**Background**

Laboratories and coating plants run ultra-high-vacuum chambers with DN100CF ports. Users need to see in, or to send light or a camera's view through. We need a viewport: a flat, round window on its own flange, which bolts to such a port. Camera mounts bolt flat against its outer face, and shutters pass close to the port inside, so there is no room for a window that stands out.

**Goals**

- An undistorted view at least 85 mm across, straight on.
- At least 80% transmission from 0.5 to 2.0 micrometres.
- A helium leak rate below 1e-9 mbar l/s.
- 100 bakes at 300 °C, heated and cooled at up to 2 °C a minute.
- A cost to make of no more than 200 euros.

**Constraints**

- 1,000 a year.
- The joint follows ISO 3669, size 100CF: 152.4 mm outside diameter, at least 19.5 mm thick, sixteen M8 bolts on a 130.3 mm circle, and a recess of 120.6 to 120.8 mm. The knife edge is 115.3 mm across, 0.65 mm below the face, with an outer flank of 20° to the face.
- The gasket is annealed copper, 120.5 x 101.7 x 2 mm. Helium must be able to reach it from outside when the joint is bolted up.
- Total depth is at most 22 mm, with nothing beyond either flange face.
- Atmosphere outside and vacuum inside. The chamber is never pressurised above the atmosphere.
- The maker's trade is vacuum fittings, in lots of about a hundred. Tooling must be simple enough to pay off at that rate, and there is no optical polishing in house.

**Design reasoning**

**What the bake rules out**

The port fixes the outer half of this design: flange diameter, bolts and sealing edge. What I can choose is how a window sits in that ring, keeps ultra-high vacuum and lives through 300 °C.

An elastomer ring is the cheap way to hold a window, but helium and water seep through it and common grades don't stand 300 °C. Indium wire melts at 157 °C. The seal has to be glass bonded to metal.

The flange should be stainless steel, which expands by about 17 millionths per kelvin; sealing glasses expand by about 5. If I fuse a 105 mm disc straight into the steel and cool it by some 480 K, the steel shrinks 12e-6 x 480 x 105 = 0.6 mm more than the glass. That squeezes the disc hard, and any twist from the port's bolts goes straight into it too. So I put a thin metal sleeve between them, which expands like the glass at one end and bends to follow the steel at the other.

The sleeve is Kovar, the iron-nickel-cobalt sealing alloy. The glass is 7056 borosilicate, at 5.15 millionths per kelvin. Ordinary 3.3 borosilicate is easier to buy, but its expansion doesn't match and the seal would crack. Sapphire costs far more, and the wavelengths asked for don't need it. Bare glass reflects about 4% at each face, so about 92% gets through and no coating is needed.

**Twenty millimetres, shared out**

The usual place for the glass is on a tube in front of the flange. With a flange of 19.5 mm and a disc of several millimetres, that passes the 22 mm limit before the tube has any length. The glass and sleeve therefore go inside the ring, and I make the flange 20 mm thick.

The glass comes first. One atmosphere on a 105 mm disc is 0.1013 x π x 52.5² = 877 N. For a simply supported disc the stress at the middle is about 1.2 x 0.1013 x (52.5 / 7)² = 6.8 MPa at 7 mm thick. I allow 7 MPa for a lasting load. A 6 mm disc would reach 9.3 MPa, and a thicker one would take depth from the sleeve.

Counted from the vacuum face, the depth is used like this: 1.2 mm down to the floor inside the knife edge, a 0.8 mm weld lip, the sleeve's 0.5 mm brim, 9.5 mm of free wall, and then the step that carries the glass. The glass runs from 12.5 to 19.5 mm, and the sleeve's rim ends at 19.6 mm. Both stay below the air face.

Is 9.5 mm of wall enough? In a thin cylinder a disturbance at one end fades by a factor of e in about √(51.75 x 0.5) / 1.285 = 4 mm. Over 9.5 mm about a tenth is left. With 5 mm of wall it would be over a quarter. A 1 mm wall would pass on nearly a fifth, so I stay with 0.5 mm sheet. The air load puts 877 / (π x 103.5 x 0.5) = 5.4 MPa of compression down the wall. It also bends brim and lip, at an estimated 40 MPa, which is small for both metals.

**A sleeve that holds the disc by its bevel**

The sleeve could be turned from bar, but that takes 1.4 kg of costly alloy for a piece of about 30 g. I draw it from sheet instead: a laser-cut round blank, three draw stages with the last sizing the wall and restriking the radii, then a pierced bottom. Simple draw tools suit lots of a hundred. The process asks for one thickness throughout, no undercut along the pull, and inside radii no smaller than the sheet.

From the bottom up, the sleeve has a brim with a 100 mm bore, a wall of 103 mm bore, a 45° step, a glass seat of 105 mm bore and a rim rolled outward to 111 mm. The rim stiffens the edge and turns the cut metal away from the glass. Spare metal below the rim is turned off on the lathe.

The disc is bought polished, 104.8 mm across, with a 0.5 mm bevel. The bevel rests on the step, so the polished faces touch nothing. The sleeve is fired in wet hydrogen to take out carbon, then oxidised, because molten glass wets the oxide. Induction heats the seat until the rim of the disc melts, fills the 0.2 mm of play and bonds over about 5 mm of height. That rim sags to a crown 3.5 mm wide, which I can't polish away.

**The slim ring**

The sleeve's rim needs room to move, so the air-side bore is 113.5 mm, which leaves 1.25 mm all round. Only 4.2 mm of steel is left between bore and bolt holes. I keep the bore inside the 115.3 mm knife edge, so that full-depth steel backs the edge; a bore wider than the edge would leave it on a ledge little more than 3 mm thick.

The bolts pull at 130.3 mm and the gasket pushes back at 115.3 mm, so the ring twists. I take 250 N per mm for annealed copper, an estimate: 250 x π x 115.3 = 90.6 kN. The twisting moment is 90,600 x 7.5 / 2π = 108 N m. Beside a hole the section is about 11 mm wide and 20 mm deep, so the stress is 108,000 / (11 x 20² / 6) = about 147 MPa. 304L yields from about 180 MPa, which is too close; 316LN yields from about 280 MPa. I pay for the better steel here. Those are cold figures: at 300 °C 316LN yields from about 145 MPa, which leaves no margin unless the hot copper pushes less.

The ring is turned in two chuckings. The whole sealing face is cut in the second, so recess and knife edge share one axis. The outer flank runs into a flat root 0.9 mm wide, room for a small stub tool. The root lies 1.3 mm deep and the floor 1.2 mm, while half the gasket reaches only 1.0 mm, so the copper meets the edge first. When the faces touch, the edge has entered 1.0 - 0.65 = 0.35 mm.

Sixteen 8.4 mm holes are then drilled and chamfered at both ends. Two grooves, 2 mm wide and 1.4 mm deep, run from the rim into the root, midway between holes. They let helium in and stop 0.4 mm short of the flank.

**One seam, from the vacuum side**

Brim and lip lie flat on each other, both with a 100 mm bore, and a pulsed laser joins their edges. Welding from the air side would leave the crevice between them open to the vacuum, where it traps gas. The 0.8 mm lip is thin enough to melt along with the 0.5 mm brim. The glass begins 10 mm above them, so a pulsed seam should warm it little.

The seat round the sleeve is 104.3 mm across for a wall of 104 mm, because a drawn and fired ring varies by about 0.2 mm. It guides but doesn't centre, so a split plug in the two bores lines up the edges for the tacks.

The order is:

1. Clean all three pieces.
2. Lay the disc in the oxidised sleeve, fuse it, anneal the unit and check it for strain.
3. Strip the oxide from the brim and the wall below the glass.
4. Lower the unit into the flange from the air side.
5. Centre, tack, remove the plug and weld.
6. Test with helium, clean and cap.

**Against the brief**

- **Port and gasket:** met; the sealing face and bolt circle follow the standard sizes, the recess is 120.7 mm (120.6 to 120.8 allowed), the flange 20 mm thick (at least 19.5), and two grooves let helium reach the gasket.
- **Depth:** met, at 20 mm of the 22 allowed. The rim lies 0.4 mm and the glass 0.5 mm below the air face, and on the vacuum side lip and sleeve are at least 1.2 mm below the face.
- **View:** met. The bore is 100 mm, and 98 mm lies inside the distorted crown, against 85 mm asked.
- **Transmission:** about 92% by reflection loss; the ends of the band are to be tested.
- **Air pressure:** when cold, 6.8 MPa in a glass of the full 7 mm, and about 40 MPa in brim and lip. There is little to spare on my 7 MPa: a disc 0.1 mm thinner would pass it, so thickness is checked on receipt. A bake isn't shown: at 2 °C a minute the middle lags the rim, which adds tension. That and the seal's own stress must be worked out before release; if the total passes 7 MPa, the disc must be thicker.
- **Leak rate:** to be tested on every piece.
- **100 bakes at 300 °C:** to be tested. At the weld the brim must follow the steel by 12e-6 x 280 = 0.34%, so it yields a little in each bake. I expect some hundreds of bakes, as an estimate. The ring's strength also falls with heat, to below its 147 MPa load. The copper's hot force must be worked out first; if it stays near 250 N per mm, the flange must be thicker (about 122 MPa at 22 mm). The hot margin then belongs in the same test.
- **Cost:** not costed against the 200 euros, nor is the payback of the draw tools; both are due before release. The drawn sleeve, the bought uncoated disc and the single weld serve it; 316LN works against it.

I accept three weak spots. The outer 3.5 mm of the glass distorts the view. The window isn't meant for pressure from inside. The heating rate must be kept, at no more than 3 °C a minute, and the 350 °C I set as the rating is still to be tested, once the ring's hot strength is settled.

design.py (build123d, millimetres) builds the pieces and their assembly, and ends with product, the parts list, where each made piece names the folder of its shop programs. Its other words: joins: how the copies of a body hold; order: each copy with the way it comes from, and how far; stands: false if it is held, hung or bolted down; mounted: what a wall, door or bench holds; part_of: the larger machine; yearly: how many are made in a year; spec: the ratings, loads, sizes and flows of such a product.

FILE: design.py
from math import pi, radians, tan

from build123d import *


# Flange, ISO 3669 100CF, fixed, with through holes. Heights count from the vacuum face.
FLANGE_D = 152.4
FLANGE_T = 20
RIM_CHAMFER = 0.8
EDGE_BREAK = 0.3
BOLTS = 16
BOLT_CIRCLE = 130.3
BOLT_HOLE = 8.4  # for M8 bolts
BOLT_START = 180 / BOLTS
AIR_BORE = 113.5
VIEW_D = 100

# Sealing face, ISO 3669 100CF, for an annealed copper gasket 120.5 x 101.7 x 2
RECESS_D = 120.7  # 120.6 +0.2
KNIFE_D = 115.3
KNIFE_Z = 0.65
FLOOR_Z = 1.2
OUTER_FLANK = 20  # degrees to the face
INNER_FLANK = 30  # degrees to the axis
ROOT_Z = 1.3  # the flank ends in a flat root as wide as the tool's tip, clear of the gasket
ROOT_D = KNIFE_D + 2 * (ROOT_Z - KNIFE_Z) / tan(radians(OUTER_FLANK))
FOOT_D = KNIFE_D - 2 * (FLOOR_Z - KNIFE_Z) * tan(radians(INNER_FLANK))
LEAK_W = 2  # two leak-check grooves, midway between holes
LEAK_DEPTH = 1.4
LEAK_END_D = RECESS_D + LEAK_W / 2  # centres of their round ends: they open into the root, short of the flank

# Sleeve, drawn from sheet. Heights count from the underside of its brim.
SHEET = 0.5
SLEEVE_H = 17.6
RIM_D = 111
GLASS_D = 105  # bore of the glass seat
WALL_D = 103  # bore of the free wall
STEP_Z = 10.5  # middle of the 45 degree step that carries the glass; the wall below gives in a bake
STEP_R = 0.75  # inside
BRIM_R = 0.5  # inside, restruck
STEP = (GLASS_D - WALL_D) / 2
RIM_R = (RIM_D - GLASS_D) / 4
WALL_H = SLEEVE_H - RIM_R

# Seat of the sleeve in the flange, and the weld lip under it
SEAT_PLAY = 0.3  # the drawn and fired sleeve drops in at its largest
SEAT_D = WALL_D + 2 * SHEET + SEAT_PLAY
LIP_T = 0.8
SEAT_Z = FLOOR_Z + LIP_T
LEDGE_Z = 4.5  # floor of the relief gap

# Window, as fused: its rim has sagged to a crown, and that glass has filled the play in the seat
GLASS_T = 7
GLASS_PLAY = 0.2  # of the disc as bought
GLASS_BEVEL = STEP / 2  # lies on the sleeve's step
CROWN_W = 3.5
CROWN_H = 1
AIR_LOAD = round(0.1013 * pi * (GLASS_D / 2) ** 2)  # newtons, one atmosphere on the disc


def make_flange():
    with BuildPart() as flange:
        with BuildSketch(Plane.XZ) as section:
            Polygon(
                (VIEW_D / 2, FLOOR_Z), (FOOT_D / 2, FLOOR_Z),  # weld lip and floor
                (KNIFE_D / 2, KNIFE_Z), (ROOT_D / 2, ROOT_Z), (RECESS_D / 2, ROOT_Z),  # knife edge
                (RECESS_D / 2, 0), (FLANGE_D / 2, 0), (FLANGE_D / 2, FLANGE_T),  # faces and rim
                (AIR_BORE / 2, FLANGE_T), (AIR_BORE / 2, LEDGE_Z), (SEAT_D / 2, LEDGE_Z),  # relief gap
                (SEAT_D / 2, SEAT_Z), (VIEW_D / 2, SEAT_Z),  # seat
                align=None)
            chamfer(section.vertices().group_by(Axis.X)[-1], RIM_CHAMFER)
            for mouth in ((AIR_BORE / 2, FLANGE_T, 0), (SEAT_D / 2, LEDGE_Z, 0)):
                chamfer(section.vertices().sort_by_distance(mouth)[0], EDGE_BREAK)
        revolve(axis=Axis.Z)
        for face in (Plane.XY.offset(FLANGE_T), -Plane.XY):
            with Locations(face), PolarLocations(BOLT_CIRCLE / 2, BOLTS, BOLT_START):
                CounterSinkHole(BOLT_HOLE / 2, BOLT_HOLE / 2 + EDGE_BREAK, counter_sink_angle=90)
        with BuildSketch(), PolarLocations(FLANGE_D / 2, 2):
            SlotCenterToCenter(FLANGE_D - LEAK_END_D, LEAK_W)
        extrude(amount=LEAK_DEPTH, mode=Mode.SUBTRACT)
    return flange.part


def sleeve_side(offset, start):
    """The inside (offset 0) or the outside (offset one sheet) of the sleeve, from radius start to the rim's edge."""
    wall, seat, floor = WALL_D / 2 + offset, GLASS_D / 2 + offset, SHEET - offset
    step = STEP_Z - offset * tan(radians(45 / 2))
    with BuildLine() as side:
        FilletPolyline((start, floor), (wall, floor), (wall, step - STEP / 2), (seat, step + STEP / 2), (seat, WALL_H),
                       radius=[BRIM_R + offset, STEP_R + SHEET - offset, STEP_R + offset])
        CenterArc((GLASS_D / 2 + RIM_R, WALL_H), RIM_R - offset, 0, 180)  # the rolled rim
    return side.line


def make_sleeve():
    inside, outside = sleeve_side(0, VIEW_D / 2), sleeve_side(SHEET, VIEW_D / 2)
    with BuildPart() as sleeve:
        with BuildSketch(Plane.XZ):
            with BuildLine():
                add([inside, outside])
                Line((VIEW_D / 2, 0), (VIEW_D / 2, SHEET))
                Line((RIM_D / 2 - SHEET, WALL_H), (RIM_D / 2, WALL_H))
            make_face()
        revolve(axis=Axis.Z)
    return sleeve.part


def make_window():
    rim, flat = GLASS_D / 2, GLASS_D / 2 - CROWN_W
    with BuildPart() as window:
        with BuildSketch(Plane.XZ):
            with BuildLine():
                Polyline((flat, GLASS_T), (0, GLASS_T), (0, 0), (rim - GLASS_BEVEL, 0))
                FilletPolyline((rim - GLASS_BEVEL, 0), (rim, GLASS_BEVEL), (rim, GLASS_T - CROWN_H), radius=STEP_R)
                EllipticalCenterArc((flat, GLASS_T - CROWN_H), CROWN_W, CROWN_H, start_angle=0, arc_size=90)
            make_face()
        revolve(axis=Axis.Z)
    return window.part


if __name__ == "__main__":
    assembly = Compound(children=[
        Location((0, 0, 0)) * make_flange(),  # Flange-1
        Location((0, 0, SEAT_Z)) * make_sleeve(),  # Sleeve-1
        Location((0, 0, SEAT_Z + STEP_Z)) * make_window(),  # Window-1
    ])

product = {
    "name": "CF100 zero-length vacuum viewport",
    "yearly": 1000,
    "pieces": {
        # 316LN: the wide bore leaves a slim ring, which the bolts twist as they press the gasket
        "Flange": {"folder": "flange", "material": "stainless steel 316LN", "finish": "stainless steel"},
        # no coat: the dark is the oxide that the glass wets; it is tan under the glass, and stripped below it
        "Sleeve": {"folder": "sleeve", "material": "nickel alloy Kovar", "finish": "blackened steel",
                   "inside": "#b3aa8e"},
        # from the glassworks: 7056 expands by 5.15e-6 a kelvin, like the sleeve, and no other grade may stand in
        "Window": {"bought": f"polished and bevelled disc of 7056 sealing glass, {GLASS_D - GLASS_PLAY} x {GLASS_T}",
                   "material": "borosilicate sealing glass 7056", "finish": "clear", "grams": 138},
    },
    "joins": [
        # matched glass-to-metal seal: the disc lies on the step, induction melts its rim onto the oxide; then annealed
        ["Window-1", "Sleeve-1", "weld"],
        # pulsed laser edge weld of brim and lip, from the vacuum side: too little heat to need a chill at the glass
        # a split plug in their two bores centres the edges for the tacks
        ["Sleeve-1", "Flange-1", "weld"],
    ],
    "order": [
        {"put": ["Flange-1"]},
        {"group": "glass unit", "steps": [
            {"put": ["Sleeve-1"]},
            {"put": ["Window-1"], "from": [0, 0, 1], "travel": 15}]},
        {"put": ["@glass unit"], "from": [0, 0, 1], "travel": 25},
    ],
    "part_of": "vacuum chamber",
    "stands": False,  # bolted to its port
    "mounted": ["Flange-1"],
    "spec": {
        "size": [FLANGE_D, FLANGE_D, FLANGE_T],
        "grams": 1300,
        "mates": [["Flange-1", f"PCD {BOLT_CIRCLE}"]],
        "loads": [{"on": "Window-1", "newtons": AIR_LOAD, "way": [0, 0, -1]}],  # an even pressure
        "bake_out": {"celsius": 350, "celsius_a_minute": 3},  # at most
    },
}
